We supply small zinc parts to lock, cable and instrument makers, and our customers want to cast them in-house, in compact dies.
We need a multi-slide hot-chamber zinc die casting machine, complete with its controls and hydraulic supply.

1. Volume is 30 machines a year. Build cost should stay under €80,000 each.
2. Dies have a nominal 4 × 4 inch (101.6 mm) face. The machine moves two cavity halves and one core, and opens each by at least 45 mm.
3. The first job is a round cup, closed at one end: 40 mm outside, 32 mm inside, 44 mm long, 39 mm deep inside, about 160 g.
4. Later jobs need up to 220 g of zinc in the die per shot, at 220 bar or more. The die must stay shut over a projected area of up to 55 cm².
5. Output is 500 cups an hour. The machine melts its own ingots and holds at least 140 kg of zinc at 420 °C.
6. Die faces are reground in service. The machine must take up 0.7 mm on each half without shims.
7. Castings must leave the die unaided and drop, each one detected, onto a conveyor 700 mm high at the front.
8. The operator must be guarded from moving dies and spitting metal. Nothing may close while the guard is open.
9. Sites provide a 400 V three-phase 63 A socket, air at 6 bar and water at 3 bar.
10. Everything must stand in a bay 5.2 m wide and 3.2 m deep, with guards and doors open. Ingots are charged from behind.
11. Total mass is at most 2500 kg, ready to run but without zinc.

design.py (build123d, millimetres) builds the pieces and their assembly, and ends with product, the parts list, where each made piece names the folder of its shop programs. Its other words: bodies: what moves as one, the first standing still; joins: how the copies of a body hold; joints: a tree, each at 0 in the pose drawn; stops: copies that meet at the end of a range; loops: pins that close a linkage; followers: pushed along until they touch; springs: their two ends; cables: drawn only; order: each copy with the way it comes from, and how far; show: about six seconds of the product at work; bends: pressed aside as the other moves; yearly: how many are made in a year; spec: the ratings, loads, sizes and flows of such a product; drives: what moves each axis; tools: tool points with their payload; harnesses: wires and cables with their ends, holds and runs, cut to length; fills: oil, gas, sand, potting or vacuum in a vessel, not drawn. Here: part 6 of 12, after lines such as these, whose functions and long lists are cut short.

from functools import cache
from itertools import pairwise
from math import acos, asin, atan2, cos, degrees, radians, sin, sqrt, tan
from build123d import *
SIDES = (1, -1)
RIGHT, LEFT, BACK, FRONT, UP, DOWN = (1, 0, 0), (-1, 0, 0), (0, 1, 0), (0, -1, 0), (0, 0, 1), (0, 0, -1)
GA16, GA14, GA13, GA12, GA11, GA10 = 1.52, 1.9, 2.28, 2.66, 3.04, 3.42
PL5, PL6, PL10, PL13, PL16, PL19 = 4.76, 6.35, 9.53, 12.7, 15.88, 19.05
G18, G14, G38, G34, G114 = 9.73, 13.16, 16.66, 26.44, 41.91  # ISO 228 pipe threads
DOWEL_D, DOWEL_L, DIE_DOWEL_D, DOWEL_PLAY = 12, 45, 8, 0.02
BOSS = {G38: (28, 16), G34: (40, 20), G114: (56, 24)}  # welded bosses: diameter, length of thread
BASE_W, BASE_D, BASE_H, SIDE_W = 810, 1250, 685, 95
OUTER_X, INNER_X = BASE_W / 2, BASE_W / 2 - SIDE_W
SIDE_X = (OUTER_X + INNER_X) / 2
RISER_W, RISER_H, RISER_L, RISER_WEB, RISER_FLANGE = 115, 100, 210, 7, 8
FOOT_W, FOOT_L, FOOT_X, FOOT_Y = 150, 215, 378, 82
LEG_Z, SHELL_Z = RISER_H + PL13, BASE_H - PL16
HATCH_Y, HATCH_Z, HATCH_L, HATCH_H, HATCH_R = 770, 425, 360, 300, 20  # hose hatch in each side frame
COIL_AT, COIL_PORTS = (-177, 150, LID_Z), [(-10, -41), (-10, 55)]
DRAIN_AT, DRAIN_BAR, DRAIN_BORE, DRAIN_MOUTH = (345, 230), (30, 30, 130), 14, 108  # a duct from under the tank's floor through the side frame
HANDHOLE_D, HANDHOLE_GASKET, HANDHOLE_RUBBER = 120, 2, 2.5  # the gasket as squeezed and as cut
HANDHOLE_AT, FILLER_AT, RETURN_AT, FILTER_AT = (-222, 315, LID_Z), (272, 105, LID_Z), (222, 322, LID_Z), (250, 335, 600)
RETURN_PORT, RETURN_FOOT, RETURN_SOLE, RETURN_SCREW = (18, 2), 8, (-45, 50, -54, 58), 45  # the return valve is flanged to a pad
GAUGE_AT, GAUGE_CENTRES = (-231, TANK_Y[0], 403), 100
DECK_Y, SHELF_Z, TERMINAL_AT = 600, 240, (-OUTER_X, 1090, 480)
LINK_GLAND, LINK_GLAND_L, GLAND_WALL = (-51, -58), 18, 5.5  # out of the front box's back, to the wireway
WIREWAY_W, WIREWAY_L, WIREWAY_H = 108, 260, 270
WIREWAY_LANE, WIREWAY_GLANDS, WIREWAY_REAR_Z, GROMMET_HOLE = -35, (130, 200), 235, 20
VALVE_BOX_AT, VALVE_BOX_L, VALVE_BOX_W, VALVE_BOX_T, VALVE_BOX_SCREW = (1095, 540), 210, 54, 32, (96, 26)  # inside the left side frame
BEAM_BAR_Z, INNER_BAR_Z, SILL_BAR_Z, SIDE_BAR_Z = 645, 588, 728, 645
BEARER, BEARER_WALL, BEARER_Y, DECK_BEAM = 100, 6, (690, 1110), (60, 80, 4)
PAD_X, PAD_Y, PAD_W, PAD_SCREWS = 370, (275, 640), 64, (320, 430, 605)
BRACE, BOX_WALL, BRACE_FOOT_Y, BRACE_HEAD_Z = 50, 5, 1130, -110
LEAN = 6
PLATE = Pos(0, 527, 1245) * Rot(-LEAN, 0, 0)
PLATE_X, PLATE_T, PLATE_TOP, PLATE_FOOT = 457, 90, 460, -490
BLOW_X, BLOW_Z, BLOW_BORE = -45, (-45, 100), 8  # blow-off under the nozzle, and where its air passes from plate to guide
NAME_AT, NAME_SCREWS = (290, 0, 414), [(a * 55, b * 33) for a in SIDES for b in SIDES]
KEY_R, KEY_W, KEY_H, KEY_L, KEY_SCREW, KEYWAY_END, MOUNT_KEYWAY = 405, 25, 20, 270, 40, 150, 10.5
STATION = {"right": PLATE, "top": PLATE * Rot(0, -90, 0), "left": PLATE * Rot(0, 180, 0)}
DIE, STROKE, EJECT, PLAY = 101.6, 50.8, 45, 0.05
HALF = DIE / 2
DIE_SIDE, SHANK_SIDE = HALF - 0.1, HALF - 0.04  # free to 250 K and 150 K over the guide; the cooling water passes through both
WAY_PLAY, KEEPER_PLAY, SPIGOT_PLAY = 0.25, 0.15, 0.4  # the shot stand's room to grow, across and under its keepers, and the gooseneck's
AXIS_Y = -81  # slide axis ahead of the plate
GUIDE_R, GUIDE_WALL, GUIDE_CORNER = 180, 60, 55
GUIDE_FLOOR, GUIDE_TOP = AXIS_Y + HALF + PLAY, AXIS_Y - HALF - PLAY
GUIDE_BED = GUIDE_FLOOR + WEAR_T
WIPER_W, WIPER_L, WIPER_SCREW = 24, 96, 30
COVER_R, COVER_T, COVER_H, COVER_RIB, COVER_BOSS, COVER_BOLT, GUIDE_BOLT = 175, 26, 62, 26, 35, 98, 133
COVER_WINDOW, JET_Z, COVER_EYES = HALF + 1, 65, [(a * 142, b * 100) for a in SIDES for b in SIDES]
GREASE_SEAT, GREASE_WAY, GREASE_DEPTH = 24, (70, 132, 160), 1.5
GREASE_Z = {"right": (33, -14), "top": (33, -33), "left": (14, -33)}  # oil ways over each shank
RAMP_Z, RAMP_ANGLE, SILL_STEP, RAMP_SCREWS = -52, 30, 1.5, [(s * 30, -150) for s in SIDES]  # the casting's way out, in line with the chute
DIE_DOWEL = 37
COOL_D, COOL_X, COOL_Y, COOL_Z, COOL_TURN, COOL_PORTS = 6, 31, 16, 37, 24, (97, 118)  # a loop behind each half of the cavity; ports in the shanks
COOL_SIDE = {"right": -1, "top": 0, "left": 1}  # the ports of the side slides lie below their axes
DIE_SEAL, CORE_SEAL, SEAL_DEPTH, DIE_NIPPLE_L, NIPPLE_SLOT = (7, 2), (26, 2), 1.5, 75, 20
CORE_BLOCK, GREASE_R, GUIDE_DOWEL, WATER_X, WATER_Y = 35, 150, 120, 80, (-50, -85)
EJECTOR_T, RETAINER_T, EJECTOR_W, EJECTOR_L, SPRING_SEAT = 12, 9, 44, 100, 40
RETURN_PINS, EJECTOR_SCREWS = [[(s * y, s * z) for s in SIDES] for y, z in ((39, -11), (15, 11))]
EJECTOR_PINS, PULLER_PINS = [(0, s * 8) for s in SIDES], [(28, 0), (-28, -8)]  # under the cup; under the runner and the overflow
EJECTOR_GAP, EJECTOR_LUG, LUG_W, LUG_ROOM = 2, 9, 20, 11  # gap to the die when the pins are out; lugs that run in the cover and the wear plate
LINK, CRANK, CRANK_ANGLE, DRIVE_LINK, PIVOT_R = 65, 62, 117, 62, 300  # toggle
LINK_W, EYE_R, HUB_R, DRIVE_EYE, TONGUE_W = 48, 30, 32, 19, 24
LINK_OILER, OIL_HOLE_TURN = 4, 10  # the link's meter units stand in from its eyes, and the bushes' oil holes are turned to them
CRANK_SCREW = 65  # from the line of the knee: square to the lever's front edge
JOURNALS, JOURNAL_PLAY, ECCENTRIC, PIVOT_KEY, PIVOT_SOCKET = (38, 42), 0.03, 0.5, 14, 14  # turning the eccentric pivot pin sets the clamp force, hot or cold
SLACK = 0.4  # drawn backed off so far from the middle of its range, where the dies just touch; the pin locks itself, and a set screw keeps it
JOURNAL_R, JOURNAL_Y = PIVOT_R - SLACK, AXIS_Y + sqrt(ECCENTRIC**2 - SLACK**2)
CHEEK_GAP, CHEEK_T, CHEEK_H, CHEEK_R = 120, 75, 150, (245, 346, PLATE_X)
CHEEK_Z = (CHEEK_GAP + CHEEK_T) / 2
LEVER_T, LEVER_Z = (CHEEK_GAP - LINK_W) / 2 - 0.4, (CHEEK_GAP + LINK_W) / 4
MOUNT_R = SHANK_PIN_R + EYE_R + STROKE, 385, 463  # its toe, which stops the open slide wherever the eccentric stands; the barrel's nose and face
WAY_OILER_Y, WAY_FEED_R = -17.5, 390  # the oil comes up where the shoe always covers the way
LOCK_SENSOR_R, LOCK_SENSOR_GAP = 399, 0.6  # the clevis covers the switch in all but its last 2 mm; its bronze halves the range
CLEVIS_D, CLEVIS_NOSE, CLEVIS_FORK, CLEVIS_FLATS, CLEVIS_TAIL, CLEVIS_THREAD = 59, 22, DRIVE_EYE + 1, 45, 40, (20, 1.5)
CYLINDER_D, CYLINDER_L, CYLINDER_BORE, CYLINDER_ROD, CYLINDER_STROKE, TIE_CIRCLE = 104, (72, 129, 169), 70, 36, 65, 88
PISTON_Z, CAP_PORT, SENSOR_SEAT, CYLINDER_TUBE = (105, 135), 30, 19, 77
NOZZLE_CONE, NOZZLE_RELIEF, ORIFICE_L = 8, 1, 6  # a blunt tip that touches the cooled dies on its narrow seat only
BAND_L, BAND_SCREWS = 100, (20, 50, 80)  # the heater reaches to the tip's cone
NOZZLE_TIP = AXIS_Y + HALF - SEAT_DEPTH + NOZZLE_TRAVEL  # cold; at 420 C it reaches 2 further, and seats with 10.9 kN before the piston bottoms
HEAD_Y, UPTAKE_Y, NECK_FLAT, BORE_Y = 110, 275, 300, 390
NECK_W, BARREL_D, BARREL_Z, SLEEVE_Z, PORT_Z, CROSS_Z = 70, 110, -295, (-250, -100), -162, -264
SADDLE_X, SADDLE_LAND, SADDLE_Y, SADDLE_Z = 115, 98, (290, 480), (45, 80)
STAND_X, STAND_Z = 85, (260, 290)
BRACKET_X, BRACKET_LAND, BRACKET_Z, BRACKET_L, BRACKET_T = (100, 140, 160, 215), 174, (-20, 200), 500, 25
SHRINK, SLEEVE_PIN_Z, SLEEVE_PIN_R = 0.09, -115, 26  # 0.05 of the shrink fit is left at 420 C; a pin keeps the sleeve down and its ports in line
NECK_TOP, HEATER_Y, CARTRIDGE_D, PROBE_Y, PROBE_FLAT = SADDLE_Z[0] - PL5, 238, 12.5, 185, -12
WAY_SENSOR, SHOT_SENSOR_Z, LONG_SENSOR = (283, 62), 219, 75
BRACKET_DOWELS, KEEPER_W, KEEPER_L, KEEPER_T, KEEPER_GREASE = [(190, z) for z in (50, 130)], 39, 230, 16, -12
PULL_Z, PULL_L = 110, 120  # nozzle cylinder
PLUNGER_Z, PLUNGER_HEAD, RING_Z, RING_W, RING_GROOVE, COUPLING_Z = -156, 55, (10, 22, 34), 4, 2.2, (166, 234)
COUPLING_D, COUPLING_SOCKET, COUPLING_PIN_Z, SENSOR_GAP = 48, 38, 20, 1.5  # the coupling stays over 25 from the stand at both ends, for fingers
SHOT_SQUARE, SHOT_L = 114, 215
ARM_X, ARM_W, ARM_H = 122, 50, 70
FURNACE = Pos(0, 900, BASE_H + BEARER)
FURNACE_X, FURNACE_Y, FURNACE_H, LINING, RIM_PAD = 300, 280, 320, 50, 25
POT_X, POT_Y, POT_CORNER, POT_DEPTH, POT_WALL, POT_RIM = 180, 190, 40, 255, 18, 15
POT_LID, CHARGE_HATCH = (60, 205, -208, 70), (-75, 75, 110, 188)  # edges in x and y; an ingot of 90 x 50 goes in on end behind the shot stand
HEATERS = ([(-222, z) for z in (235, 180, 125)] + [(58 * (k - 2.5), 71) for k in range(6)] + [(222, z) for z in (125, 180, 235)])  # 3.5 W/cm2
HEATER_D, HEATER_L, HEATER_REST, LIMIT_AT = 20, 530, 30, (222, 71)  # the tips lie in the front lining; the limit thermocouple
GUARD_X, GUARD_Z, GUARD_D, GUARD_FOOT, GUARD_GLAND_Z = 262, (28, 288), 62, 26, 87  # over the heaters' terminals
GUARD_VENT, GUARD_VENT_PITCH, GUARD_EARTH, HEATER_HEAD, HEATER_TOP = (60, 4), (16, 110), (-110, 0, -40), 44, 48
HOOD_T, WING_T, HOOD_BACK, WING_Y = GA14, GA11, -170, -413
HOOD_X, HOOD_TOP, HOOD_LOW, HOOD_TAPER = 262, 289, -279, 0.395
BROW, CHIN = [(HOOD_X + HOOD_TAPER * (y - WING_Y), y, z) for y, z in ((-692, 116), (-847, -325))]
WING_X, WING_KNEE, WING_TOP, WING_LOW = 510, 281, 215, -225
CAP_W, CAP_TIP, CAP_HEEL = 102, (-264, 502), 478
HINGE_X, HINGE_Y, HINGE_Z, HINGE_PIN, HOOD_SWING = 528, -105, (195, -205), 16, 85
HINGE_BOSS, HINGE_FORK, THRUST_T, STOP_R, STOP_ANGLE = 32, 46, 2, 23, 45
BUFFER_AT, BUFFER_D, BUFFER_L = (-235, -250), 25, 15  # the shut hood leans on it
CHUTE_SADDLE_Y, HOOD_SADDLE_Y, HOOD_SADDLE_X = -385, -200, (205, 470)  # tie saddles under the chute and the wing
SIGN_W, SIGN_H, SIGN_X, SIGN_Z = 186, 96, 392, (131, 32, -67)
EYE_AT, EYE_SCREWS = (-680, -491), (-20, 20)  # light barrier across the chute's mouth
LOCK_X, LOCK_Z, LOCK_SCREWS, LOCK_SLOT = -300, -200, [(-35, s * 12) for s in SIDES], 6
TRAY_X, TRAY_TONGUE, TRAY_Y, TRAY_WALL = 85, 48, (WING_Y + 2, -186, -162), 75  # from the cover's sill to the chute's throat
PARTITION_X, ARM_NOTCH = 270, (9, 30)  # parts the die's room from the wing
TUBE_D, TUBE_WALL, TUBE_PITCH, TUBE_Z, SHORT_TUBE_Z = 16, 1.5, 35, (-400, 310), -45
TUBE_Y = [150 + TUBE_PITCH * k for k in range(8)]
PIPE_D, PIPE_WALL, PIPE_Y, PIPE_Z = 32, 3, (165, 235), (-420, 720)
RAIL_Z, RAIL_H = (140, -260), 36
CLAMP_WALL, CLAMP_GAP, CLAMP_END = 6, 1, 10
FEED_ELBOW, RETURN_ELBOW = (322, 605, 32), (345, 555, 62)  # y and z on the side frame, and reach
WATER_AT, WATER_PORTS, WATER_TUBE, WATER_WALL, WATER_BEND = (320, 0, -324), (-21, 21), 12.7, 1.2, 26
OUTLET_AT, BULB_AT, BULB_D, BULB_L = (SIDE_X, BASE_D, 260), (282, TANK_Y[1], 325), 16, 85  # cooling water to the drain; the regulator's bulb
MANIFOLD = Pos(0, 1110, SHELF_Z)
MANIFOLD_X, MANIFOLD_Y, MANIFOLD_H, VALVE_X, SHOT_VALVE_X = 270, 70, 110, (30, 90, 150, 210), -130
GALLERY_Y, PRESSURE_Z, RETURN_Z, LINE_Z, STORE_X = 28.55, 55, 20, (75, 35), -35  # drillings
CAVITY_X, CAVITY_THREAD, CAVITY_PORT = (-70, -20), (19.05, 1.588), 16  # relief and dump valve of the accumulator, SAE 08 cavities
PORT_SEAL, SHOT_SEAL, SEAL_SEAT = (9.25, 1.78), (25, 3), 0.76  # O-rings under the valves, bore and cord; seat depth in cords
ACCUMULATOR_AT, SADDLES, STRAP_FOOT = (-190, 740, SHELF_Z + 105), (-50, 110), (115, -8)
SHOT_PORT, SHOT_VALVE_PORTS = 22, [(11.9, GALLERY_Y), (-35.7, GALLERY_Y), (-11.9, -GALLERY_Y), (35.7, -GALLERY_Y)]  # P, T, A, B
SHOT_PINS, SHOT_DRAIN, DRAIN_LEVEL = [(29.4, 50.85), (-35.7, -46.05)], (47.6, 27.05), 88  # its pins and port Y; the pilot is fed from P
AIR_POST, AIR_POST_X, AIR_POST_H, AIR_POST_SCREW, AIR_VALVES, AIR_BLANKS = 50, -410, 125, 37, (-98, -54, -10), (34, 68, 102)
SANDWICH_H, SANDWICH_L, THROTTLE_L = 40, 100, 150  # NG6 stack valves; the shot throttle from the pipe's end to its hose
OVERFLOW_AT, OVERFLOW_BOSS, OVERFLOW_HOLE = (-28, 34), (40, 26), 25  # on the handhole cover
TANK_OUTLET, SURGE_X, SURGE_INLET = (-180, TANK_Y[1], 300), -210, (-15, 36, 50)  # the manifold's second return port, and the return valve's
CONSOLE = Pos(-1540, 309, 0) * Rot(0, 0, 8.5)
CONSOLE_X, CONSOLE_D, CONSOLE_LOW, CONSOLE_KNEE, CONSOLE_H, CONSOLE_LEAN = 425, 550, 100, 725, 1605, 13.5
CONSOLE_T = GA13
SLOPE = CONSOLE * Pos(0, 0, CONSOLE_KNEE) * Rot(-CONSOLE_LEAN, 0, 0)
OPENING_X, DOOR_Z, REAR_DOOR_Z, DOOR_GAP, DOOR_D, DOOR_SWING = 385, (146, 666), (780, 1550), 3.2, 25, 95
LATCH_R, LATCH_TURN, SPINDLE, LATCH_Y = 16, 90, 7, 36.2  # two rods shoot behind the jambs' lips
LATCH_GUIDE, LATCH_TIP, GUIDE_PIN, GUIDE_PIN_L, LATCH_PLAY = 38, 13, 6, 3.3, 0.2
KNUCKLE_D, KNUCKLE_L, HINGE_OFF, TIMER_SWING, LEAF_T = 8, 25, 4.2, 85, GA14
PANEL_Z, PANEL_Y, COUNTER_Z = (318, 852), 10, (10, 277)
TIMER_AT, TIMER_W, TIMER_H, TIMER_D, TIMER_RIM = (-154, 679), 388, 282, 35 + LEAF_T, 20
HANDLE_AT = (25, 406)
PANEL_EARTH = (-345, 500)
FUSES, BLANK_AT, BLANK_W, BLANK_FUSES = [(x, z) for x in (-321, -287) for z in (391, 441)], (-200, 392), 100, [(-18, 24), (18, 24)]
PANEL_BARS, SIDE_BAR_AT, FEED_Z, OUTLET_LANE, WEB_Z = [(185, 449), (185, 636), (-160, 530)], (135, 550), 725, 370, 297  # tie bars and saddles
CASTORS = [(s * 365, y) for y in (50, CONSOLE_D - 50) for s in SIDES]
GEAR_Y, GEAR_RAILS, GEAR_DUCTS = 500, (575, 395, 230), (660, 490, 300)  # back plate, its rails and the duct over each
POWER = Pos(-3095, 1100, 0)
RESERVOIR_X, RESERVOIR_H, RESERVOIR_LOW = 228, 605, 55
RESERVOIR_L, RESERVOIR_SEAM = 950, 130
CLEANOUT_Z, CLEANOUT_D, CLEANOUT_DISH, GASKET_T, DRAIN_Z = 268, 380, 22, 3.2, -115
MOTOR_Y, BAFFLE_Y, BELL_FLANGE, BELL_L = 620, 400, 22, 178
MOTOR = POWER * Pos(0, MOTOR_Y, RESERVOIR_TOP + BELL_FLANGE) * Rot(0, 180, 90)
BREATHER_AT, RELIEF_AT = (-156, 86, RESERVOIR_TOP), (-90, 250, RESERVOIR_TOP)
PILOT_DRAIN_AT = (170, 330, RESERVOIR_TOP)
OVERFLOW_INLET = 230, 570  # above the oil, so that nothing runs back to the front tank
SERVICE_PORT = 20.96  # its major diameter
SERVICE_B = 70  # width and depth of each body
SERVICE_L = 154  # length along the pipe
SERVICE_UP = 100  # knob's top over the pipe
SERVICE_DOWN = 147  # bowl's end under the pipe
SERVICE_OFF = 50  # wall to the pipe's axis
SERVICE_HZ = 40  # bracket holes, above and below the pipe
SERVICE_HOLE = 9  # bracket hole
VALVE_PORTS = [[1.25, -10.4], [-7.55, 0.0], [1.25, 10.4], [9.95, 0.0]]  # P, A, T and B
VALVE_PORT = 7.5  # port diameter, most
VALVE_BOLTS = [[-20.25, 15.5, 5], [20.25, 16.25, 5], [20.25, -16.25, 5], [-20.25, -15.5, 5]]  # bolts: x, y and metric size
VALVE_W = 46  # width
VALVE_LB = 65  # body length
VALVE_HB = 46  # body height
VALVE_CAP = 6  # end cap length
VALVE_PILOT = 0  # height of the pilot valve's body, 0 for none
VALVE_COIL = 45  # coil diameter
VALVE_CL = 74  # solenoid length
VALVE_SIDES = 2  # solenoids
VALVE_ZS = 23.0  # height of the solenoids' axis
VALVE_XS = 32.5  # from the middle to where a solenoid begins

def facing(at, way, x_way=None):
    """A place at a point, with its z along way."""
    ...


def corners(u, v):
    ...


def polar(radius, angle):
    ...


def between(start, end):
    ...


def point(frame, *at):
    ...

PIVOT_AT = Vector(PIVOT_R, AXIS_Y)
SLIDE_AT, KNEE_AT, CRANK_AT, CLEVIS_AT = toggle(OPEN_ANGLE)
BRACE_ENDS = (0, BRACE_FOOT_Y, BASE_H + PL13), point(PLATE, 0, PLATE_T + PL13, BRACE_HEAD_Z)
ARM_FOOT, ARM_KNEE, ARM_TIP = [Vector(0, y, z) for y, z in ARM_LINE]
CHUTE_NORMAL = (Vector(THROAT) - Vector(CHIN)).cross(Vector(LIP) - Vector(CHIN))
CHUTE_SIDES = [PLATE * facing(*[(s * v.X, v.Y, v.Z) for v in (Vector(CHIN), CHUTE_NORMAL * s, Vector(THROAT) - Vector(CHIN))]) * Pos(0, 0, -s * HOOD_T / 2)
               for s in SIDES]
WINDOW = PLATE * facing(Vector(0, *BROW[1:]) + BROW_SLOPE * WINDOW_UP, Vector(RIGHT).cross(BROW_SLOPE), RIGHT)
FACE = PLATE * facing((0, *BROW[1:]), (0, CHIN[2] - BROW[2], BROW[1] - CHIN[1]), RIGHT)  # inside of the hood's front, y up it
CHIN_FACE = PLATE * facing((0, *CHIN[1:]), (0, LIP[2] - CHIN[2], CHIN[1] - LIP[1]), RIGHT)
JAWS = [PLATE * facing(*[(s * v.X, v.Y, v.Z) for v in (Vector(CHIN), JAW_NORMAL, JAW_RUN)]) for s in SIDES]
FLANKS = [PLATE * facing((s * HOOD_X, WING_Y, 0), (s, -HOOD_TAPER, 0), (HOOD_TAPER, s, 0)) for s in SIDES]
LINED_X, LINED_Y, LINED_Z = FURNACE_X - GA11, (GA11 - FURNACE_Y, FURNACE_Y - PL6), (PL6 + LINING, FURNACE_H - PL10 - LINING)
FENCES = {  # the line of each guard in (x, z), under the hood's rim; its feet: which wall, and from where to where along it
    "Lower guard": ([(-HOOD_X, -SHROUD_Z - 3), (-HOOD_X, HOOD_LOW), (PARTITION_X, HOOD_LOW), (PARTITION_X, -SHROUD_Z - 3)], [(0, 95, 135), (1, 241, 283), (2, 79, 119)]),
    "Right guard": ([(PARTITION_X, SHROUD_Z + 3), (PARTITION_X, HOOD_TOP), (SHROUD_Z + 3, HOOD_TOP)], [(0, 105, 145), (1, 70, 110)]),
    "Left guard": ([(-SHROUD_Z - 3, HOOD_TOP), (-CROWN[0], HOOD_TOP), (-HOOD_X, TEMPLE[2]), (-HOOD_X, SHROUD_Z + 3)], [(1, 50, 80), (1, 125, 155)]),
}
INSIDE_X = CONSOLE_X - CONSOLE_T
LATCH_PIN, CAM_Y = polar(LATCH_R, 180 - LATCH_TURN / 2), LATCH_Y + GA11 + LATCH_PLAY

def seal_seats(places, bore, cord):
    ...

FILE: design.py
def make_service_unit():
    x = SERVICE_B / 2 + 7
    with BuildPart() as unit:
        with Locations((0, -SERVICE_OFF, 0)):
            Box(SERVICE_L, SERVICE_B, SERVICE_B * 0.7)
        with Locations((-x, -SERVICE_OFF, 0), (x, -SERVICE_OFF, 0)):
            Cylinder(SERVICE_B * 0.42, SERVICE_DOWN, align=(Align.CENTER, Align.CENTER, Align.MAX))  # bowls
        with Locations((-x, -SERVICE_OFF, 0)):
            Cylinder(SERVICE_B * 0.36, SERVICE_UP, align=(Align.CENTER, Align.CENTER, Align.MIN))  # knob
        with Locations((x, -SERVICE_OFF, 0)):
            Cylinder(SERVICE_B * 0.2, SERVICE_B * 0.9, align=(Align.CENTER, Align.CENTER, Align.MIN))  # drip dome
        with Locations(Location((-x, -SERVICE_OFF - SERVICE_B / 2 - 11, 0), (90, 0, 0))):
            Cylinder(20, 24)  # gauge
        with Locations(*[Location((s * (SERVICE_L / 2 - 4.5), -SERVICE_OFF, 0), (0, 90, 0)) for s in (-1, 1)]):
            Cylinder(SERVICE_PORT / 2, 9, mode=Mode.SUBTRACT)
        Box(SERVICE_HOLE * 2.4, 4, 2 * SERVICE_HZ + SERVICE_HOLE * 2.4, align=(Align.CENTER, Align.MAX, Align.CENTER))  # bracket
        Box(4, SERVICE_OFF, SERVICE_B * 0.6, align=(Align.CENTER, Align.MAX, Align.CENTER))
        with Locations(*[Location((0, -2, s * SERVICE_HZ), (90, 0, 0)) for s in (-1, 1)]):
            Cylinder(SERVICE_HOLE / 2, 4, mode=Mode.SUBTRACT)
    return unit.part


def make_valve_body():
    low = (Align.CENTER, Align.CENTER, Align.MIN)
    with BuildPart() as body:
        Box(VALVE_LB, VALVE_W, VALVE_HB, align=low)
        for s in (-1, 1) if VALVE_PILOT else (-1,) * (VALVE_SIDES == 1):
            with Locations(Location((s * (VALVE_LB + VALVE_CAP) / 2, 0, VALVE_HB / 2), (0, 90, 0))):
                Cylinder(VALVE_HB * 0.36, VALVE_CAP)  # end cap over the spring
        if VALVE_PILOT:
            with Locations((0, 0, VALVE_HB)):
                Box(65, 46, VALVE_PILOT, align=low)
        for x, y, m in VALVE_BOLTS:
            with Locations((x, y, VALVE_HB)):
                CounterBoreHole(m / 2 + 0.3, m * 0.9, VALVE_HB * 0.25)
        with Locations(*[(x, y, 0) for x, y in VALVE_PORTS]):
            Cylinder(VALVE_PORT / 2, VALVE_HB * 0.3, align=low, mode=Mode.SUBTRACT)
        seal_seats([tuple(at) for at in VALVE_PORTS], *PORT_SEAL)
        add(valve_solenoids())
    return body.part


def valve_solenoids():
    with BuildPart() as solenoids:
        for s in (1, -1)[:VALVE_SIDES]:
            with Locations(Location((s * VALVE_XS, 0, VALVE_ZS), (0, s * 90, 0))):
                Cylinder(VALVE_COIL / 2, VALVE_CL * 0.72, align=(Align.CENTER, Align.CENTER, Align.MIN))
                Cylinder(VALVE_COIL * 0.36, VALVE_CL, align=(Align.CENTER, Align.CENTER, Align.MIN))  # nut and hand override
            with Locations((s * (VALVE_XS + VALVE_CL * 0.36), 0, VALVE_ZS + VALVE_COIL / 2 - 4)):
                Box(30, 30, 42, align=(Align.CENTER, Align.CENTER, Align.MIN))  # plug
    return solenoids.part


# ---------------------------------------------------------------- places of the copies


def on(frames, points, way, x_way=None):
    """Places at the same points of one or several frames, with z along way."""
    return [frame * facing(at, way, x_way) for frame in (frames if isinstance(frames, list) else [frames]) for at in points]


def each(frames, *moves):
    return [frame * move for frame in frames for move in moves]


def behind(places, t):
    """On the far side of the sheet that the places lie on."""
    return each(places, Pos(0, 0, -t) * Rot(180, 0, 0))


def aimed(start, end):
    return Pos(start) * Rot(0, 0, degrees(atan2(end.Y - start.Y, end.X - start.X)))


def on_slope(points, y):
    return on(SLOPE, [(x, y, z) for x, z in points], FRONT, RIGHT)


def on_console_side(points):
    return on(CONSOLE, [(CONSOLE_X, y, z) for y, z in points], RIGHT, BACK)


def on_base_side(y, z):
    return [facing((OUTER_X, y, z), RIGHT, UP)]


def eye_frame(s):
    normal = CHUTE_NORMAL.normalized() * (1 if CHUTE_NORMAL.X > 0 else -1)
    x = CHIN[0] + (HOOD_T - normal.dot(Vector(CHIN[0], *EYE_AT) - Vector(CHIN))) / normal.X
    x_way = Vector(normal.X, s * normal.Y, s * normal.Z)
    return PLATE * facing((s * x, *EYE_AT), x_way.cross(Vector(0, *polar(1, LEAN))), x_way)


FLOOR = Location()
FEET = [(s, end) for end in SIDES for s in SIDES]
COIL = Pos(COIL_AT) * Pos(0, 0, HANDHOLE_GASKET)
STATIONS = list(STATION.values())
SLIDES = each(STATIONS, Pos(STROKE, AXIS_Y, 0))
DIE_BACKS = [slide * Pos(HALF + x, 0, 0) for slide, x in zip(SLIDES, (0, CORE_BLOCK, 0))]
EJECTOR = SLIDES[2] * Pos(HALF + EJECTOR_GAP, 0, 0)
LINKS = each(STATIONS, aimed(SLIDE_AT, KNEE_AT))
PIVOTS = on(STATIONS, [(JOURNAL_R, JOURNAL_Y, 0)], DOWN, RIGHT)
LEVERS = each(STATIONS, aimed(PIVOT_AT, KNEE_AT))
KNEE_PINS = each(STATIONS, Pos(SLIDE_AT), aimed(PIVOT_AT, KNEE_AT) * Pos(LINK, 0))
CRANK_PINS = each(LEVERS, Pos(*polar(CRANK, CRANK_ANGLE)) * Rot(0, 0, CRANK_SCREW) * Rot(180, 0, 0))
CLEVISES = each(STATIONS, Pos(CLEVIS_AT))
SIDE_SLIDES = [(slide, low) for slide, low in zip(SLIDES, COOL_SIDE.values()) if low]
CYLINDERS = on(STATIONS, [(MOUNT_R[-1], AXIS_Y, 0)], RIGHT, UP)
SHOT_CYLINDER = PLATE * Pos(0, BORE_Y, STAND_Z[1])
NOZZLE_CYLINDER = PLATE * facing((0, PLATE_T, PULL_Z), BACK, RIGHT)
POT = FURNACE * Pos(0, 0, FURNACE_H + RIM_PAD)
GUARD = FURNACE * Pos(0, FURNACE_Y + GUARD_D, sum(GUARD_Z) / 2) * Rot(180, 0, 0)
HINGES = [PLATE * Pos(HINGE_X, HINGE_Y, z) for z in HINGE_Z]
LOCK = PLATE * Pos(LOCK_X, -160, LOCK_Z)
EYES = [eye_frame(s) for s in SIDES]
WATER = PLATE * Pos(WATER_AT)
OUTLET = facing(OUTLET_AT, BACK, UP)
AIR_FOOT = PLATE * Pos(AIR_POST_X, PLATE_T / 2, PLATE_TOP)
ISLAND = AIR_FOOT * Pos(0, 0, AIR_POST_H + 2 * PL10)
JUNCTION = Pos(-389, 0, 517)
DOUBLER = Pos(HANDHOLE_AT) * Pos(0, 0, HANDHOLE_GASKET + GA14)
BOXES = on(JUNCTION, [(0, -PL6, 0)], FRONT, RIGHT) + [facing(TERMINAL_AT, LEFT, FRONT)]
DUCT = Pos(-OUTER_X, 16, 250)
WAY_SENSORS = [PLATE * facing((s * (SADDLE_X + SENSOR_GAP), *WAY_SENSOR), (s, 0, 0)) for s in SIDES]
REAR = CONSOLE * Pos(0, CONSOLE_D, 0) * Rot(0, 0, 180)
DOOR_MID, REAR_MID, PANEL_MID = sum(DOOR_Z) / 2, sum(REAR_DOOR_Z) / 2, sum(PANEL_Z) / 2
DOORS = {"left door": (CONSOLE, -1, DOOR_Z), "right door": (CONSOLE, 1, DOOR_Z), "rear door": (REAR, 1, REAR_DOOR_Z)}  # wall, hinged side, opening
TIMER_HINGE = SLOPE * Pos(TIMER_AT[0] - TIMER_W / 2 - 4.5, PANEL_Y - HINGE_OFF, TIMER_AT[1])
BLANK = on_slope([BLANK_AT], PANEL_Y)
HANDLES = on(CONSOLE, [(HANDLE_AT[0], 0, HANDLE_AT[1])], FRONT, RIGHT) + on(REAR, [(45 - OPENING_X, 0, REAR_MID)], FRONT, RIGHT)
LATCH_RODS = each(HANDLES, *[Rot(0, 0, turn) * Pos(*LATCH_PIN, -LATCH_Y) for turn in (0, 180)])
LATCH_POSTS = [place * facing((0, (high - low) / 2 - LATCH_GUIDE - LATCH_PIN[1], 0), DOWN)
               for place, (low, high) in zip(LATCH_RODS, (DOOR_Z, DOOR_Z, REAR_DOOR_Z, REAR_DOOR_Z))]
EARTH_STUDS = [wall * facing((s * (OPENING_X - DOOR_GAP), 13, low + 110), (-s, 0, 0), DOWN) for wall, s, (low, _) in DOORS.values()]
EARTH_STUDS += on(SLOPE, [(PANEL_EARTH[0], PANEL_Y, PANEL_EARTH[1])], BACK, DOWN) + on(GUARD, [GUARD_EARTH], BACK, RIGHT)
EARTH_SEATS = [place * Pos(0, 0, t) for place, t in zip(EARTH_STUDS, [GA14] * len(DOORS) + [CONSOLE_T, GA14])]
EARTH_PADS = [facing((-OUTER_X, 1200, 630), LEFT, UP), FURNACE * facing((-FURNACE_X - 15, FURNACE_Y - 14, PL6), UP, LEFT),
              PLATE * facing((-250, PLATE_T, -440), BACK, LEFT), *on(CONSOLE, [(-s * 290, 140, CONSOLE_LOW + PL5) for s in SIDES], UP, FRONT),
              *on(CONSOLE, [(110, 330, CONSOLE_LOW + PL5)], UP, BACK)]
LEFT_BRACE = Pos(-SIDE_X, 0, 0) * between(*BRACE_ENDS)
BEAM_LOW, SILL_BACK = BASE_H - PL6 - DECK_BEAM[1], point(PLATE, 0, PLATE_T, PLATE_FOOT)[1]
TIE_BARS = {  # what each is welded to, and where; the cable runs along its x
    "Panel bar": ("Switch panel", on(SLOPE, [(x, PANEL_Y + CONSOLE_T, z) for x, z in PANEL_BARS], BACK, RIGHT)),
    "Left wall bar": ("Console left side", on(CONSOLE, [(-INSIDE_X, y, 670) for y in (380, 130)], RIGHT, UP)),
    "Right wall bar": ("Console right side", on(CONSOLE, [(INSIDE_X, *SIDE_BAR_AT)], LEFT, UP)),
    "Back wall bar": ("Console back", on(CONSOLE, [(-200, CONSOLE_D - CONSOLE_T, FEED_Z)], FRONT, RIGHT)),
    "Beam bar": ("Deck beam", [facing((0, BEARER_Y[0] - DECK_BEAM[0] / 2, BEAM_BAR_Z), FRONT, RIGHT), facing((-130, BEARER_Y[1], BEAM_LOW), DOWN, RIGHT)]),
    "Bearer bar": ("Furnace bearer-2", [facing((0, BEARER_Y[1] + BEARER / 2, BASE_H + BEARER / 2), BACK, RIGHT)]),
    "Brace bar": ("Brace-2", on(LEFT_BRACE, [(0, BRACE / 2, 400)], BACK, UP) + on(LEFT_BRACE, [(BRACE / 2, 0, 440)], RIGHT, UP)),
    "Inner bar": ("Inner plate-1", [facing((INNER_X, 730, INNER_BAR_Z), LEFT, BACK)]),
    "Sill bar": ("Sill", [facing((0, SILL_BACK, SILL_BAR_Z), BACK, RIGHT)]),
    "Side bar": ("Left side shell", [facing((-OUTER_X, 230, SIDE_BAR_Z), LEFT, BACK)]),
}
TIE_SADDLES = {
    "Left wall saddle": ("Console left side", on(CONSOLE, [(-INSIDE_X, y, z) for y, z in ((470, 900), (430, 800))], RIGHT, UP)),
    "Floor saddle": ("Console floor", on(CONSOLE, [(-230, y, CONSOLE_LOW + PL5) for y in (215, 284)], UP, RIGHT)),
    "Right wall saddle": ("Console right side", on(CONSOLE, [(INSIDE_X, OUTLET_LANE, 350)], LEFT, UP)),
    "Front saddle": ("Console front", on(SLOPE, [(100, CONSOLE_T, WEB_Z)], BACK, RIGHT)),
    "Furnace saddle": ("Furnace shell", on(FURNACE, [(FURNACE_X, 220, 230)], RIGHT, UP)),
    "Cap saddle": ("Side cap-2", [facing((-375, 850, BASE_H), UP, BACK)]),
    "Hatch saddle": ("Hatch liner-1", [facing((SIDE_X, 900, HATCH_Z - HATCH_H / 2), UP, RIGHT)]),
    "Inner saddle": ("Inner plate-2", [facing((-INNER_X, 520, 330), RIGHT, UP)]),
    "Side saddle": ("Left side shell, Right side shell", [facing((-OUTER_X, 480, 600), LEFT, BACK), facing((OUTER_X, 598, 645), RIGHT, UP)]),
    "Rail saddle": ("Tube rail-2", on(PLATE, [(PLATE_X + PL13 - 5, 55, RAIL_Z[1] - RAIL_H / 2)], DOWN, BACK)),
    "Sill saddle": ("Sill", [facing((360, SILL_BACK, SILL_BAR_Z), BACK, RIGHT)]),
    "Chute saddle": ("Chute floor", on(PLATE, [(0, CHUTE_SADDLE_Y, HOOD_LOW - HOOD_T)], DOWN, BACK)),
    "Rim saddle": ("Right hood rim", on(PLATE, [(x, HOOD_SADDLE_Y, z - HOOD_T) for x, z in zip(HOOD_SADDLE_X, (HOOD_LOW, WING_LOW))], DOWN, RIGHT)),
}

TIMER_FACE = SLOPE * Pos(TIMER_AT[0], PANEL_Y - TIMER_D, TIMER_AT[1])
GEAR_FACE = CONSOLE * facing((0, GEAR_Y, 0), FRONT, RIGHT)
GEAR = [GEAR_FACE * Pos(0, z) for z in GEAR_RAILS]
TIMER = on_slope([TIMER_AT], PANEL_Y)[0]
TIMER_SCREWS = corners(166, 60)
WHEELS = [CONSOLE * Pos(x, y, CONSOLE_LOW) * Rot(0, 0, 70) for x, y in CASTORS]
ENDS = [POWER, POWER * Pos(0, RESERVOIR_L, 0) * Rot(0, 0, 180)]
CLEANOUTS = on(ENDS, [(0, 0, CLEANOUT_Z)], FRONT, RIGHT)
PUMP = MOTOR * Pos(0, 0, BELL_L) * Rot(0, 180, 0)
RELIEF = POWER * Pos(RELIEF_AT)
PADS = [MANIFOLD * Pos(x, 0, MANIFOLD_H) * Rot(0, 0, 90) for x in VALVE_X]  # left slide, right slide, nozzle, top slide
VALVES = each(PADS, Pos(0, 0, SANDWICH_H))
SHOT_PORT_X = [SHOT_VALVE_X + x for x, _ in SHOT_VALVE_PORTS]
TUBES = [PLATE * Pos(PLATE_X - CLAMP_WALL - TUBE_D / 2, y, 0) for y in TUBE_Y]
PIPES = [PLATE * Pos(PIPE_D / 2 + CLAMP_WALL - PLATE_X, y, 0) for y in PIPE_Y]

AT = {
    # base
    "Riser": [Pos(s * (SIDE_X + 4), BASE_D / 2 - end * (BASE_D / 2 - FOOT_Y), 0) * Rot(0, 0, 90) for s, end in FEET],
    "Foot plate": [facing((s * FOOT_X, BASE_D / 2 - end * (BASE_D / 2 - FOOT_Y), RISER_H + PL13 / 2), (0, 0, s * end), (s, 0, 0)) for s, end in FEET],
    **{name: [FLOOR] for name in ("Right side shell", "Left side shell", "Tank trough", "Tank lid", "Sill", "Water feed tube", "Water return tube")},
    "Inner plate": [Pos(s * (INNER_X + PL6 / 2), 0, 0) for s in SIDES],
    "Arch strip": [Pos(s * SIDE_X, 0, 0) for s in SIDES],
    "Hatch liner": [Pos(s * SIDE_X, HATCH_Y, HATCH_Z) * Rot(turn, 0, 0) for turn in (180, 0) for s in SIDES],
    "Side cap": [Pos(s * SIDE_X, 0, SHELL_Z) for s in SIDES],
    "Deck": [Pos(0, DECK_Y, BASE_H - PL6)],
    "Deck beam": on(FLOOR, [(0, y, BASE_H - PL6 - 40) for y in BEARER_Y], RIGHT, BACK),
    "Furnace bearer": on(FLOOR, [(0, y, BASE_H + BEARER / 2) for y in BEARER_Y], RIGHT, BACK),
    "Valve shelf": [Pos(0, DECK_Y, SHELF_Z)],
    "Coil gasket": [COIL * Pos(0, 0, -HANDHOLE_GASKET / 2)],
    "Coil plate": [COIL],
    "Cooling coil": [COIL],
    "Coil elbow": on(COIL, [(x, y, PL5) for x, y in COIL_PORTS], UP, LEFT),
    "Handhole gasket": [Pos(HANDHOLE_AT) * Pos(0, 0, HANDHOLE_GASKET / 2)],
    "Handhole cover": [Pos(HANDHOLE_AT) * Pos(0, 0, HANDHOLE_GASKET)],
    "Handhole bar": [Pos(HANDHOLE_AT) * Pos(0, 0, -PL5)],
    "Handhole doubler": [DOUBLER],
    "Handhole seal": [DOUBLER * Pos(0, 0, PL6)],
    **{name: [DOUBLER * Pos(*OVERFLOW_AT, PL6 + OVERFLOW_BOSS[1]) * Rot(0, 0, 75)] for name in ("Overflow boss", "Overflow elbow")},
    "Filler cap": [Pos(FILLER_AT)],
    "Fill coupling": [POWER * facing((6 - RESERVOIR_X, 35, 350), LEFT)],
    **{name: [Pos(RETURN_AT)] for name in ("Return pad", "Return valve")},
    "Filter head": [Pos(FILTER_AT)],
    "Filter canister": [Pos(FILTER_AT) * Pos(0, 0, 58)],
    "Sight gauge": [facing(GAUGE_AT, FRONT, RIGHT)],
    "Box plate": [JUNCTION],
    "Junction box": BOXES[:1],
    "Terminal box": BOXES[1:],
    "Junction lid": BOXES,
    "Wireway": [DUCT],
    "Wireway end": [DUCT * Pos(0, 0, z) for z in (WIREWAY_H, -GA13)],
    "Wireway gland": [DUCT * facing((WIREWAY_LANE, y, z), way) for z, way in ((WIREWAY_H + GA13, UP), (-GA13, DOWN)) for y in WIREWAY_GLANDS]
    + on(DUCT, [(WIREWAY_LANE, WIREWAY_L, WIREWAY_REAR_Z)], BACK),
    "Wireway grommet": on(JUNCTION, [(LINK_GLAND[0], DUCT.position.Y, LINK_GLAND[1])], BACK),
    "Wireway cover": on(DUCT, [(-WIREWAY_W, WIREWAY_L / 2, WIREWAY_H / 2)], LEFT, FRONT),
    "Wireway terminals": on(DUCT, [(0, WIREWAY_L / 2, WIREWAY_H / 2)], LEFT, FRONT),
    "Valve box": [facing((-INNER_X, *VALVE_BOX_AT), RIGHT, BACK)],
    **{name: places for name, (_, places) in (TIE_BARS | TIE_SADDLES).items()},
    "Sill pad": [Pos(s * PAD_X, 0, BASE_H) for s in SIDES],
    "Brace": [Pos(s * SIDE_X, 0, 0) * between(*BRACE_ENDS) for s in SIDES],
    "Brace foot": [Pos(s * SIDE_X, BRACE_FOOT_Y, BASE_H) for s in SIDES],
    "Plate pad": on(PLATE, [(s * x, PLATE_T, z) for x, z in ((SIDE_X, BRACE_HEAD_Z), (ARM_X, ARM_FOOT.Z)) for s in SIDES], BACK, RIGHT),
    "Name plate": on(PLATE, [NAME_AT], FRONT, RIGHT) + on_slope([(292, 783)], PANEL_Y),
    # die end
    **{name: [PLATE] for name in ("Main plate", "Cross guide", "Right carriage bracket", "Left carriage bracket", "Shot stand", "Gooseneck",
                                  "Channel ramp", "Heat shield", *FENCES)},
    "Guide cover": [PLATE * Pos(0, GUIDE_TOP, 0)],
    "Guide nipple": on(PLATE, [(s * WATER_X, y, -GUIDE_R) for s in SIDES for y in WATER_Y], DOWN),
    "Water plug": on(PLATE, [(s * WATER_X, GUIDE_TOP, -WATER_X) for s in SIDES], FRONT),
    "Guide dowel": on(PLATE, [(s * GUIDE_DOWEL, DOWEL_L - 18, 0) for s in SIDES], FRONT),
    "Cover oiler": [station * facing((GREASE_R, GUIDE_TOP - GREASE_SEAT, z), FRONT, (1, 0, -1)) for side, station in STATION.items() for z in GREASE_Z[side]],
    "Link oiler": each(LINKS, *[facing((x, -EYE_R, 0), FRONT, way) for x, way in ((LINK_OILER, RIGHT), (LINK - LINK_OILER, LEFT))]),
    "Pivot oiler": behind(PIVOTS, CHEEK_GAP / 2 + CHEEK_T),
    "Way oiler": on(STATIONS, [(MOUNT_R[-1], WAY_OILER_Y, 0)], RIGHT, BACK),
    "Wear plate": STATIONS,
    "Toggle shroud": STATIONS,
    "Slide wiper": on(STATIONS, [(GUIDE_R, AXIS_Y, s * (HALF + 0.1 + WIPER_W / 2)) for s in SIDES], RIGHT, BACK),
    "Air plug": on(PLATE, [(BLOW_X, PLATE_T / 2, PLATE_TOP), (BLOW_X, GUIDE_BED / 2, GUIDE_R)], UP)
    + on(PLATE, [(-GUIDE_R, GUIDE_BED / 2, BLOW_Z[0])], LEFT),
    "Air seal": on(PLATE, [(BLOW_X, -0.75, BLOW_Z[1])], FRONT),
    "Air jet": on(PLATE, [(0, GUIDE_TOP - COVER_H, JET_Z)], FRONT, DOWN),
    "Right shank": SLIDES[:1],
    "Right die": SLIDES[:1],
    "Top shank": SLIDES[1:2],
    "Core block": SLIDES[1:2],
    "Core pin": on(SLIDES[1], [(0, 0, 0)], RIGHT),
    "Left shank": SLIDES[2:],
    "Left die": SLIDES[2:],
    "Ejector plate": [EJECTOR],
    "Ejector retainer": [EJECTOR],
    "Ejector pin": on(EJECTOR, [(RETAINER_T, y, z) for y, z in EJECTOR_PINS], LEFT),
    "Puller pin": on(EJECTOR, [(RETAINER_T, y, z) for y, z in PULLER_PINS], LEFT),
    "Return pin": on(EJECTOR, [(RETAINER_T, y, z) for y, z in RETURN_PINS], LEFT),
    "Ejector spring": on(EJECTOR, [(0, y, z) for y, z in RETURN_PINS], LEFT),
    "Die nipple": [slide * facing((r, -SHANK_SIDE, low * COOL_Z), FRONT) for slide, low in zip(SLIDES, COOL_SIDE.values()) for r in COOL_PORTS],
    "Die seal": [slide * facing((HALF + SEAL_DEPTH / 2, s * COOL_Y, low * COOL_Z), RIGHT) for slide, low in SIDE_SLIDES for s in SIDES],
    "Die plug": [slide * place * Pos(0, 0, -0.5) for slide, low in SIDE_SLIDES
                 for place in (*[facing((COOL_X, s * COOL_Y, low * DIE_SIDE), (0, 0, low)) for s in SIDES], facing((COOL_X, -DIE_SIDE, -low * COOL_TURN), FRONT))],
    "Core bubbler": on(DIE_BACKS[1], [(0, 0, 0)], LEFT),
    "Core seal": on(DIE_BACKS[1], [(-SEAL_DEPTH / 2, 0, 0)], LEFT),
    "Die dowel": on(DIE_BACKS, [(12, 0, s * DIE_DOWEL) for s in SIDES], LEFT),
    "Front link": LINKS,
    "Link bush": each(LINKS, Rot(0, 0, OIL_HOLE_TURN), Pos(LINK, 0) * Rot(0, 0, -OIL_HOLE_TURN)),
    "Knee pin": KNEE_PINS,
    "Crank pin": CRANK_PINS,
    **{name: each(LEVERS, *[Pos(0, 0, s * LEVER_Z) for s in SIDES]) for name in ("Toggle lever", "Lever bush")},
    "Pivot pin": each(PIVOTS, Rot(0, 0, -degrees(asin(SLACK / ECCENTRIC)))),
    "Pivot sleeve": behind(PIVOTS, CHEEK_Z),
    "Drive link": each(STATIONS, aimed(CRANK_AT, CLEVIS_AT)),
    "Crank bush": each(STATIONS, *[aimed(CRANK_AT, CLEVIS_AT) * Rot(turn, 0, 0) * Pos(0, 0, TONGUE_W / 2) for turn in (0, 180)]),
    **{name: CLEVISES for name in ("Clevis", "Clevis bush", "Clevis pin")},
    "Cheek": each(STATIONS, *[Pos(0, 0, s * CHEEK_Z) for s in SIDES]),
    "Cheek key": each(STATIONS, Pos(KEY_R, 0, 0)),
    "Cylinder mount": STATIONS,
    "Crosshead way": STATIONS,
    "Slide cylinder": CYLINDERS,
    "Slide rod": CYLINDERS,
    "Cylinder elbow": on(CYLINDERS, [(s * CAP_PORT, 0, CYLINDER_L[2]) for s in SIDES], UP, FRONT),
    "Slide sensor": on(STATIONS, [Vector(LOCK_SENSOR_R, AXIS_Y) + (0, *polar(CLEVIS_D / 2 + LOCK_SENSOR_GAP, 135))], (0, -1, 1))
    + on(CYLINDERS, [(0, 0, CYLINDER_L[2] - SENSOR_SEAT)], UP),
    # shot end
    "Keeper": [PLATE * Pos(s * (BRACKET_X[0] + 20), BRACKET_L - KEEPER_L / 2, SADDLE_Z[1] + KEEPER_PLAY) * Rot(0, 0, 90 - 90 * s) for s in SIDES],
    "Shot sleeve": [PLATE * Pos(0, BORE_Y, 0)],
    "Gooseneck plug": [PLATE * facing((0, UPTAKE_Y - 25, CROSS_Z), FRONT), PLATE * Pos(0, UPTAKE_Y, NECK_W / 2)],
    "Sleeve pin": on(PLATE, [(SLEEVE_PIN_R + 0.5, BORE_Y, SLEEVE_PIN_Z)], RIGHT),
    "Neck heater": on(PLATE, [(s * 20, HEATER_Y, NECK_W / 2) for s in SIDES], UP),
    "Heater clamp": [PLATE * Pos(0, HEATER_Y, NECK_W / 2)],
    "Neck thermocouple": on(PLATE, [(NECK_W / 2 - 2, PROBE_Y, 0)], RIGHT),
    "Neck cutout": on(PLATE, [(2 - NECK_W / 2, PROBE_Y, 0)], LEFT),
    "Heat break": [PLATE * Pos(0, BORE_Y, NECK_TOP)],
    "Pull lug": [PLATE * Pos(0, SADDLE_Y[0], 0)],
    "Bracket dowel": on(PLATE, [(s * x, PLATE_T - DOWEL_L / 2, z) for s in SIDES for x, z in BRACKET_DOWELS], BACK),
    "Shot sensor": WAY_SENSORS + on(PLATE, [(-COUPLING_D / 2 - SENSOR_GAP, BORE_Y, SHOT_SENSOR_Z)], LEFT),
    "Sensor nut": each(WAY_SENSORS, Pos(0, 0, BRACKET_X[2] - SADDLE_X - 3.5)) + on(PLATE, [(2 - STAND_X, BORE_Y, SHOT_SENSOR_Z)], LEFT),
    "Nozzle": on(PLATE, [(0, HEAD_Y, 0)], FRONT, RIGHT),
    "Nozzle heater": on(PLATE, [(0, NOZZLE_TIP + NOZZLE_CONE + BAND_L, 0)], FRONT, RIGHT),
    "Plunger": [PLATE * Pos(0, BORE_Y, PLUNGER_Z)],
    "Plunger ring": [PLATE * Pos(0, BORE_Y, PLUNGER_Z + z) * Rot(0, 0, 60 + 120 * k) for k, z in enumerate(RING_Z)],
    "Plunger coupling": [PLATE * Pos(0, BORE_Y, COUPLING_Z[0])],
    "Coupling pin": on(PLATE, [(0, BORE_Y - DOWEL_L / 2, COUPLING_Z[0] + COUPLING_PIN_Z)], BACK),
    "Shot cylinder": [SHOT_CYLINDER],
    "Shot rod": [SHOT_CYLINDER],
    "Shot elbow": on(SHOT_CYLINDER, [(0, SHOT_SQUARE / 2, 44)], BACK, LEFT),
    "Nozzle cylinder": [NOZZLE_CYLINDER],
    "Nozzle rod": [NOZZLE_CYLINDER],
    "Rod nut": on(PLATE, [(0, SADDLE_Y[0], PULL_Z)], BACK),
    "Carriage elbow": on(NOZZLE_CYLINDER, [(0, -37.5, z) for z in (31, PULL_L - 18)], FRONT, RIGHT),
    "Lifting arm": [PLATE * Pos(s * ARM_X, 0, 0) * between(ARM_FOOT, ARM_KNEE) for s in SIDES],
    "Lifting jib": [PLATE * Pos(s * ARM_X, 0, 0) * between(ARM_KNEE, ARM_TIP) for s in SIDES],
    # furnace
    "Furnace floor": [FURNACE],
    "Furnace shell": [FURNACE],
    "Furnace back": [FURNACE * Pos(0, FURNACE_Y, 0)],
    "Furnace top": [FURNACE * Pos(0, 0, FURNACE_H)],
    "Top lining": [FURNACE * Pos(0, 0, LINED_Z[1])],
    "Rim pad": [POT],
    "Floor lining": [FURNACE * Pos(0, 0, PL6)],
    "Side lining": [FURNACE * Pos(s * (LINED_X - LINING / 2), 0, 0) for s in SIDES],
    "Front lining": [FURNACE * Pos(0, LINED_Y[0], 0)],
    "Back lining": [FURNACE * Pos(0, LINED_Y[1] - LINING, 0)],
    "Pot": [POT],
    "Pot cover": [POT * Pos(0, 0, POT_RIM)],
    "Charging lid": [POT * Pos(0, 0, POT_RIM + PL5)],
    "Pot washer": [POT * Pos(x, y, POT_RIM) for x, y in corners(POT_X + 44, 120)],
    "Limit thermocouple": on(FURNACE, [(LIMIT_AT[0], FURNACE_Y, LIMIT_AT[1])], BACK, RIGHT),
    "Pot lid": [POT * Pos(0, sum(POT_LID[2:]) / 2, POT_RIM + PL5) * Rot(0, 0, turn) for turn in (0, 180)],
    "Bath thermocouple": [POT * Pos(120, POT_Y - 35, POT_RIM + PL5)],
    "Furnace heater": on(FURNACE, [(x, FURNACE_Y, z) for x, z in HEATERS], BACK, RIGHT),
    "Heater guard": [GUARD],
    "Guard gland": [GUARD * facing((-s * GUARD_X, GUARD_D / 2, GUARD_GLAND_Z), (-s, 0, 0), BACK) for s in SIDES],
    # hood
    **{name: [PLATE] for name in ("Hood front", "Right hood cheek", "Left hood cheek", "Chute floor", "Chute skirt", "Wing plate", "Right hood rim",
                                  "Left hood rim", "Wing cover", "Top cap")},
    "Hood gusset": [PLATE, PLATE * Pos(0, HOOD_BACK - HOOD_T - WING_Y, 0)],
    **{name: [PLATE * Rot(0, turn, 0) * Pos(s * (CAP_W + HOOD_T) / 2, 0, 0) for s in SIDES] for name, turn in (("Top cap flank", 0), ("Left cap flank", -90))},
    "Left cap": [PLATE * Rot(0, -90, 0)],
    "Sign plate": on(PLATE, [(SIGN_X, WING_Y - GA16, z) for z in SIGN_Z], FRONT, RIGHT),
    "Front liner": [FACE],
    "Flank liner": [flank * Pos(0, 0, -GA16 / 2) * Rot(0, 90 - 90 * s, 0) for s, flank in zip(SIDES, FLANKS)],
    "Chin liner": [CHIN_FACE],
    "Jaw liner": JAWS,
    "Window plate": [WINDOW * Pos(0, 0, HOOD_T)],
    "Window frame": [WINDOW * Pos(0, 0, HOOD_T + GA13)],
    "Hood pane": [WINDOW * Pos(0, 0, HOOD_T + GA13)],
    "Chute side": CHUTE_SIDES,
    "Chute tray": [PLATE * Pos(0, TRAY_Y[0], HOOD_LOW) * Rot(RAMP_ANGLE, 0, 0)],
    "Tray side": [PLATE * Pos(s * (TRAY_X + HOOD_T / 2), 0, 0) for s in SIDES],
    "Hood partition": [PLATE * Pos(PARTITION_X, 0, 0)],
    "Hinge arm": HINGES,
    "Hinge bracket": HINGES,
    "Hinge pin": each(HINGES, Pos(0, 0, HINGE_BOSS)),
    "Hinge bush": each(HINGES, Pos(0, 0, -PL13 / 2)),
    **{name: on(PLATE, [(BUFFER_AT[0], y, BUFFER_AT[1])], FRONT) for name, y in (("Buffer post", 0), ("Hood buffer", HOOD_BACK + BUFFER_L))},
    "Stop dowel": each(HINGES, Pos(*polar(STOP_R, STOP_ANGLE), -DOWEL_L / 2)),
    "Eye bracket": [eye * Pos(s * GA11 / 2, 0, 0) for s, eye in zip(SIDES, EYES)],
    "Photo eye": [eye * Pos(s * (GA11 + 23), 0, 0) * Rot(0, turn, 0) for s, eye, turn in zip(SIDES, EYES, (0, 180))],  # lens to lens
    "Eye cap": [eye * Pos(s * (GA11 + 23), 0, 0) for s, eye in zip(SIDES, EYES)],
    "Lock post": [PLATE * Pos(LOCK_X - 15.5, 0, LOCK_Z)],
    "Interlock": [LOCK],
    "Interlock tongue": [LOCK],
    # oil, water and air
    "Manifold": [MANIFOLD],
    "Speed control": PADS[:-1],
    "Load check": PADS[-1:],
    "Valve body": VALVES,
    "Shot valve": [MANIFOLD * Pos(SHOT_VALVE_X, 0, MANIFOLD_H)],
    "Hose nipple": on(MANIFOLD, [(x, -MANIFOLD_Y, z) for x in VALVE_X for z in LINE_Z], FRONT),
    "Gallery plug": on(MANIFOLD, [(MANIFOLD_X, GALLERY_Y, z) for z in (PRESSURE_Z, RETURN_Z)], RIGHT),
    "Manifold plug": on(MANIFOLD, [(x - VALVE_PORTS[k][1], MANIFOLD_Y, z) for x in VALVE_X for k, z in ((0, PRESSURE_Z), (2, RETURN_Z))], BACK)
    + on(MANIFOLD, [(x, MANIFOLD_Y, RETURN_Z) for x in CAVITY_X], BACK) + on(MANIFOLD, [(x, MANIFOLD_Y - CAVITY_PORT, 0) for x in CAVITY_X], DOWN),
    **{name: on(MANIFOLD, [(x, MANIFOLD_Y, PRESSURE_Z)], BACK, UP) for name, x in zip(("Safety valve", "Dump valve"), CAVITY_X)},
    "Port seal": on(PADS + VALVES, [(x, y, SEAL_SEAT * PORT_SEAL[1] / 2) for x, y in VALVE_PORTS], UP)
    + on(MANIFOLD * Pos(SHOT_VALVE_X, 0, MANIFOLD_H), [(*SHOT_DRAIN, SEAL_SEAT * PORT_SEAL[1] / 2)], UP),

    "Drain nipple": [MANIFOLD * facing((SHOT_VALVE_X + SHOT_DRAIN[0], MANIFOLD_Y, DRAIN_LEVEL), BACK), POWER * Pos(PILOT_DRAIN_AT)],
    "Shot seal": on(MANIFOLD, [(SHOT_VALVE_X + x, y, MANIFOLD_H + SEAL_SEAT * SHOT_SEAL[1] / 2) for x, y in SHOT_VALVE_PORTS], UP)
    + [Pos(RETURN_AT) * Pos(*RETURN_PORT, PL13 + SEAL_SEAT * SHOT_SEAL[1] / 2)],
    "Large nipple": on(MANIFOLD, [(x, -MANIFOLD_Y, PRESSURE_Z) for x in (*SHOT_PORT_X[2:], STORE_X)], FRONT)
    + on(MANIFOLD, [(x, MANIFOLD_Y, PRESSURE_Z) for x in SHOT_PORT_X[:2]], BACK)
    + [MANIFOLD * facing((SURGE_X, MANIFOLD_Y, RETURN_Z), BACK), SHOT_CYLINDER * Pos(0, 0, SHOT_L), POWER * facing((RESERVOIR_X - 6, 340, 330), RIGHT),
       RELIEF * facing((45, 0, 55), RIGHT), POWER * facing((RESERVOIR_X - 6, *OVERFLOW_INLET), RIGHT), OUTLET * facing((38, 0, 68), RIGHT),
       *behind([RELIEF], 2 * BOSS[G34][1])],
    "Outlet elbow": [facing(TANK_OUTLET, BACK, DOWN)],
    "Return check": [POWER * facing((RESERVOIR_X - 6, 230, 230), RIGHT)],
    "Accumulator shell": [facing(ACCUMULATOR_AT, RIGHT)],
    "Accumulator elbow": [facing(ACCUMULATOR_AT, LEFT, UP)],
    **{name: [Pos(x, *ACCUMULATOR_AT[1:]) for x in SADDLES] for name in ("Accumulator saddle", "Accumulator strap")},
    "Short oil tube": TUBES[:2],
    "Oil tube": TUBES[2:],
    "Tube union": on(TUBES, [(0, 0, TUBE_Z[0])], DOWN) + on(TUBES[:2], [(0, 0, SHORT_TUBE_Z)], UP) + on(TUBES[3:], [(0, 0, TUBE_Z[1])], UP),
    "Pressure switch": [TUBES[2] * Pos(0, 0, TUBE_Z[1])],
    "Pressure switch plug": on(TUBES[2], [(30, -3, TUBE_Z[1] + 45)], RIGHT, BACK),
    "Shot pipe": PIPES,
    "Pipe union": on(PIPES[0], [(0, 0, PIPE_Z[0])], DOWN) + on(PIPES, [(0, 0, PIPE_Z[1])], UP),
    "Shot throttle": on(PIPES[1], [(0, 0, PIPE_Z[0])], DOWN, LEFT),
    **{name: [TUBES[0] * Pos(0, -TUBE_Y[0], z) for z in RAIL_Z] for name in ("Tube rail", "Tube clamp")},
    **{name: [PIPES[0] * Pos(0, -PIPE_Y[0], z) * Rot(0, 180, 0) for z in RAIL_Z] for name in ("Pipe rail", "Pipe clamp")},
    "Water block": [WATER],
    "Tube stud": on(WATER, [(x, -18, -36) for x in WATER_PORTS], DOWN),
    "Water cock": [WATER * facing((x, -36, 0), FRONT, turn) for x, turn in zip(WATER_PORTS, (UP, RIGHT))],
    "Feed elbow": on_base_side(*FEED_ELBOW[:2]),
    "Return elbow": on_base_side(*RETURN_ELBOW[:2]),
    "Water regulator": on_base_side(440, 480),
    "Water solenoid": on_base_side(450, 290),
    "Inlet tee": on_base_side(1110, 225),
    "Outlet tee": [OUTLET],
    "Stop valve": [facing((OUTER_X + 68, 1110, 263), UP, FRONT), OUTLET * Pos(0, 0, 105)],
    "Regulator bulb": [facing(BULB_AT, BACK)],
    "Water strainer": [facing((OUTER_X + 105, 1110, 225), RIGHT, UP)],
    "Drain duct": on_base_side(*DRAIN_AT),
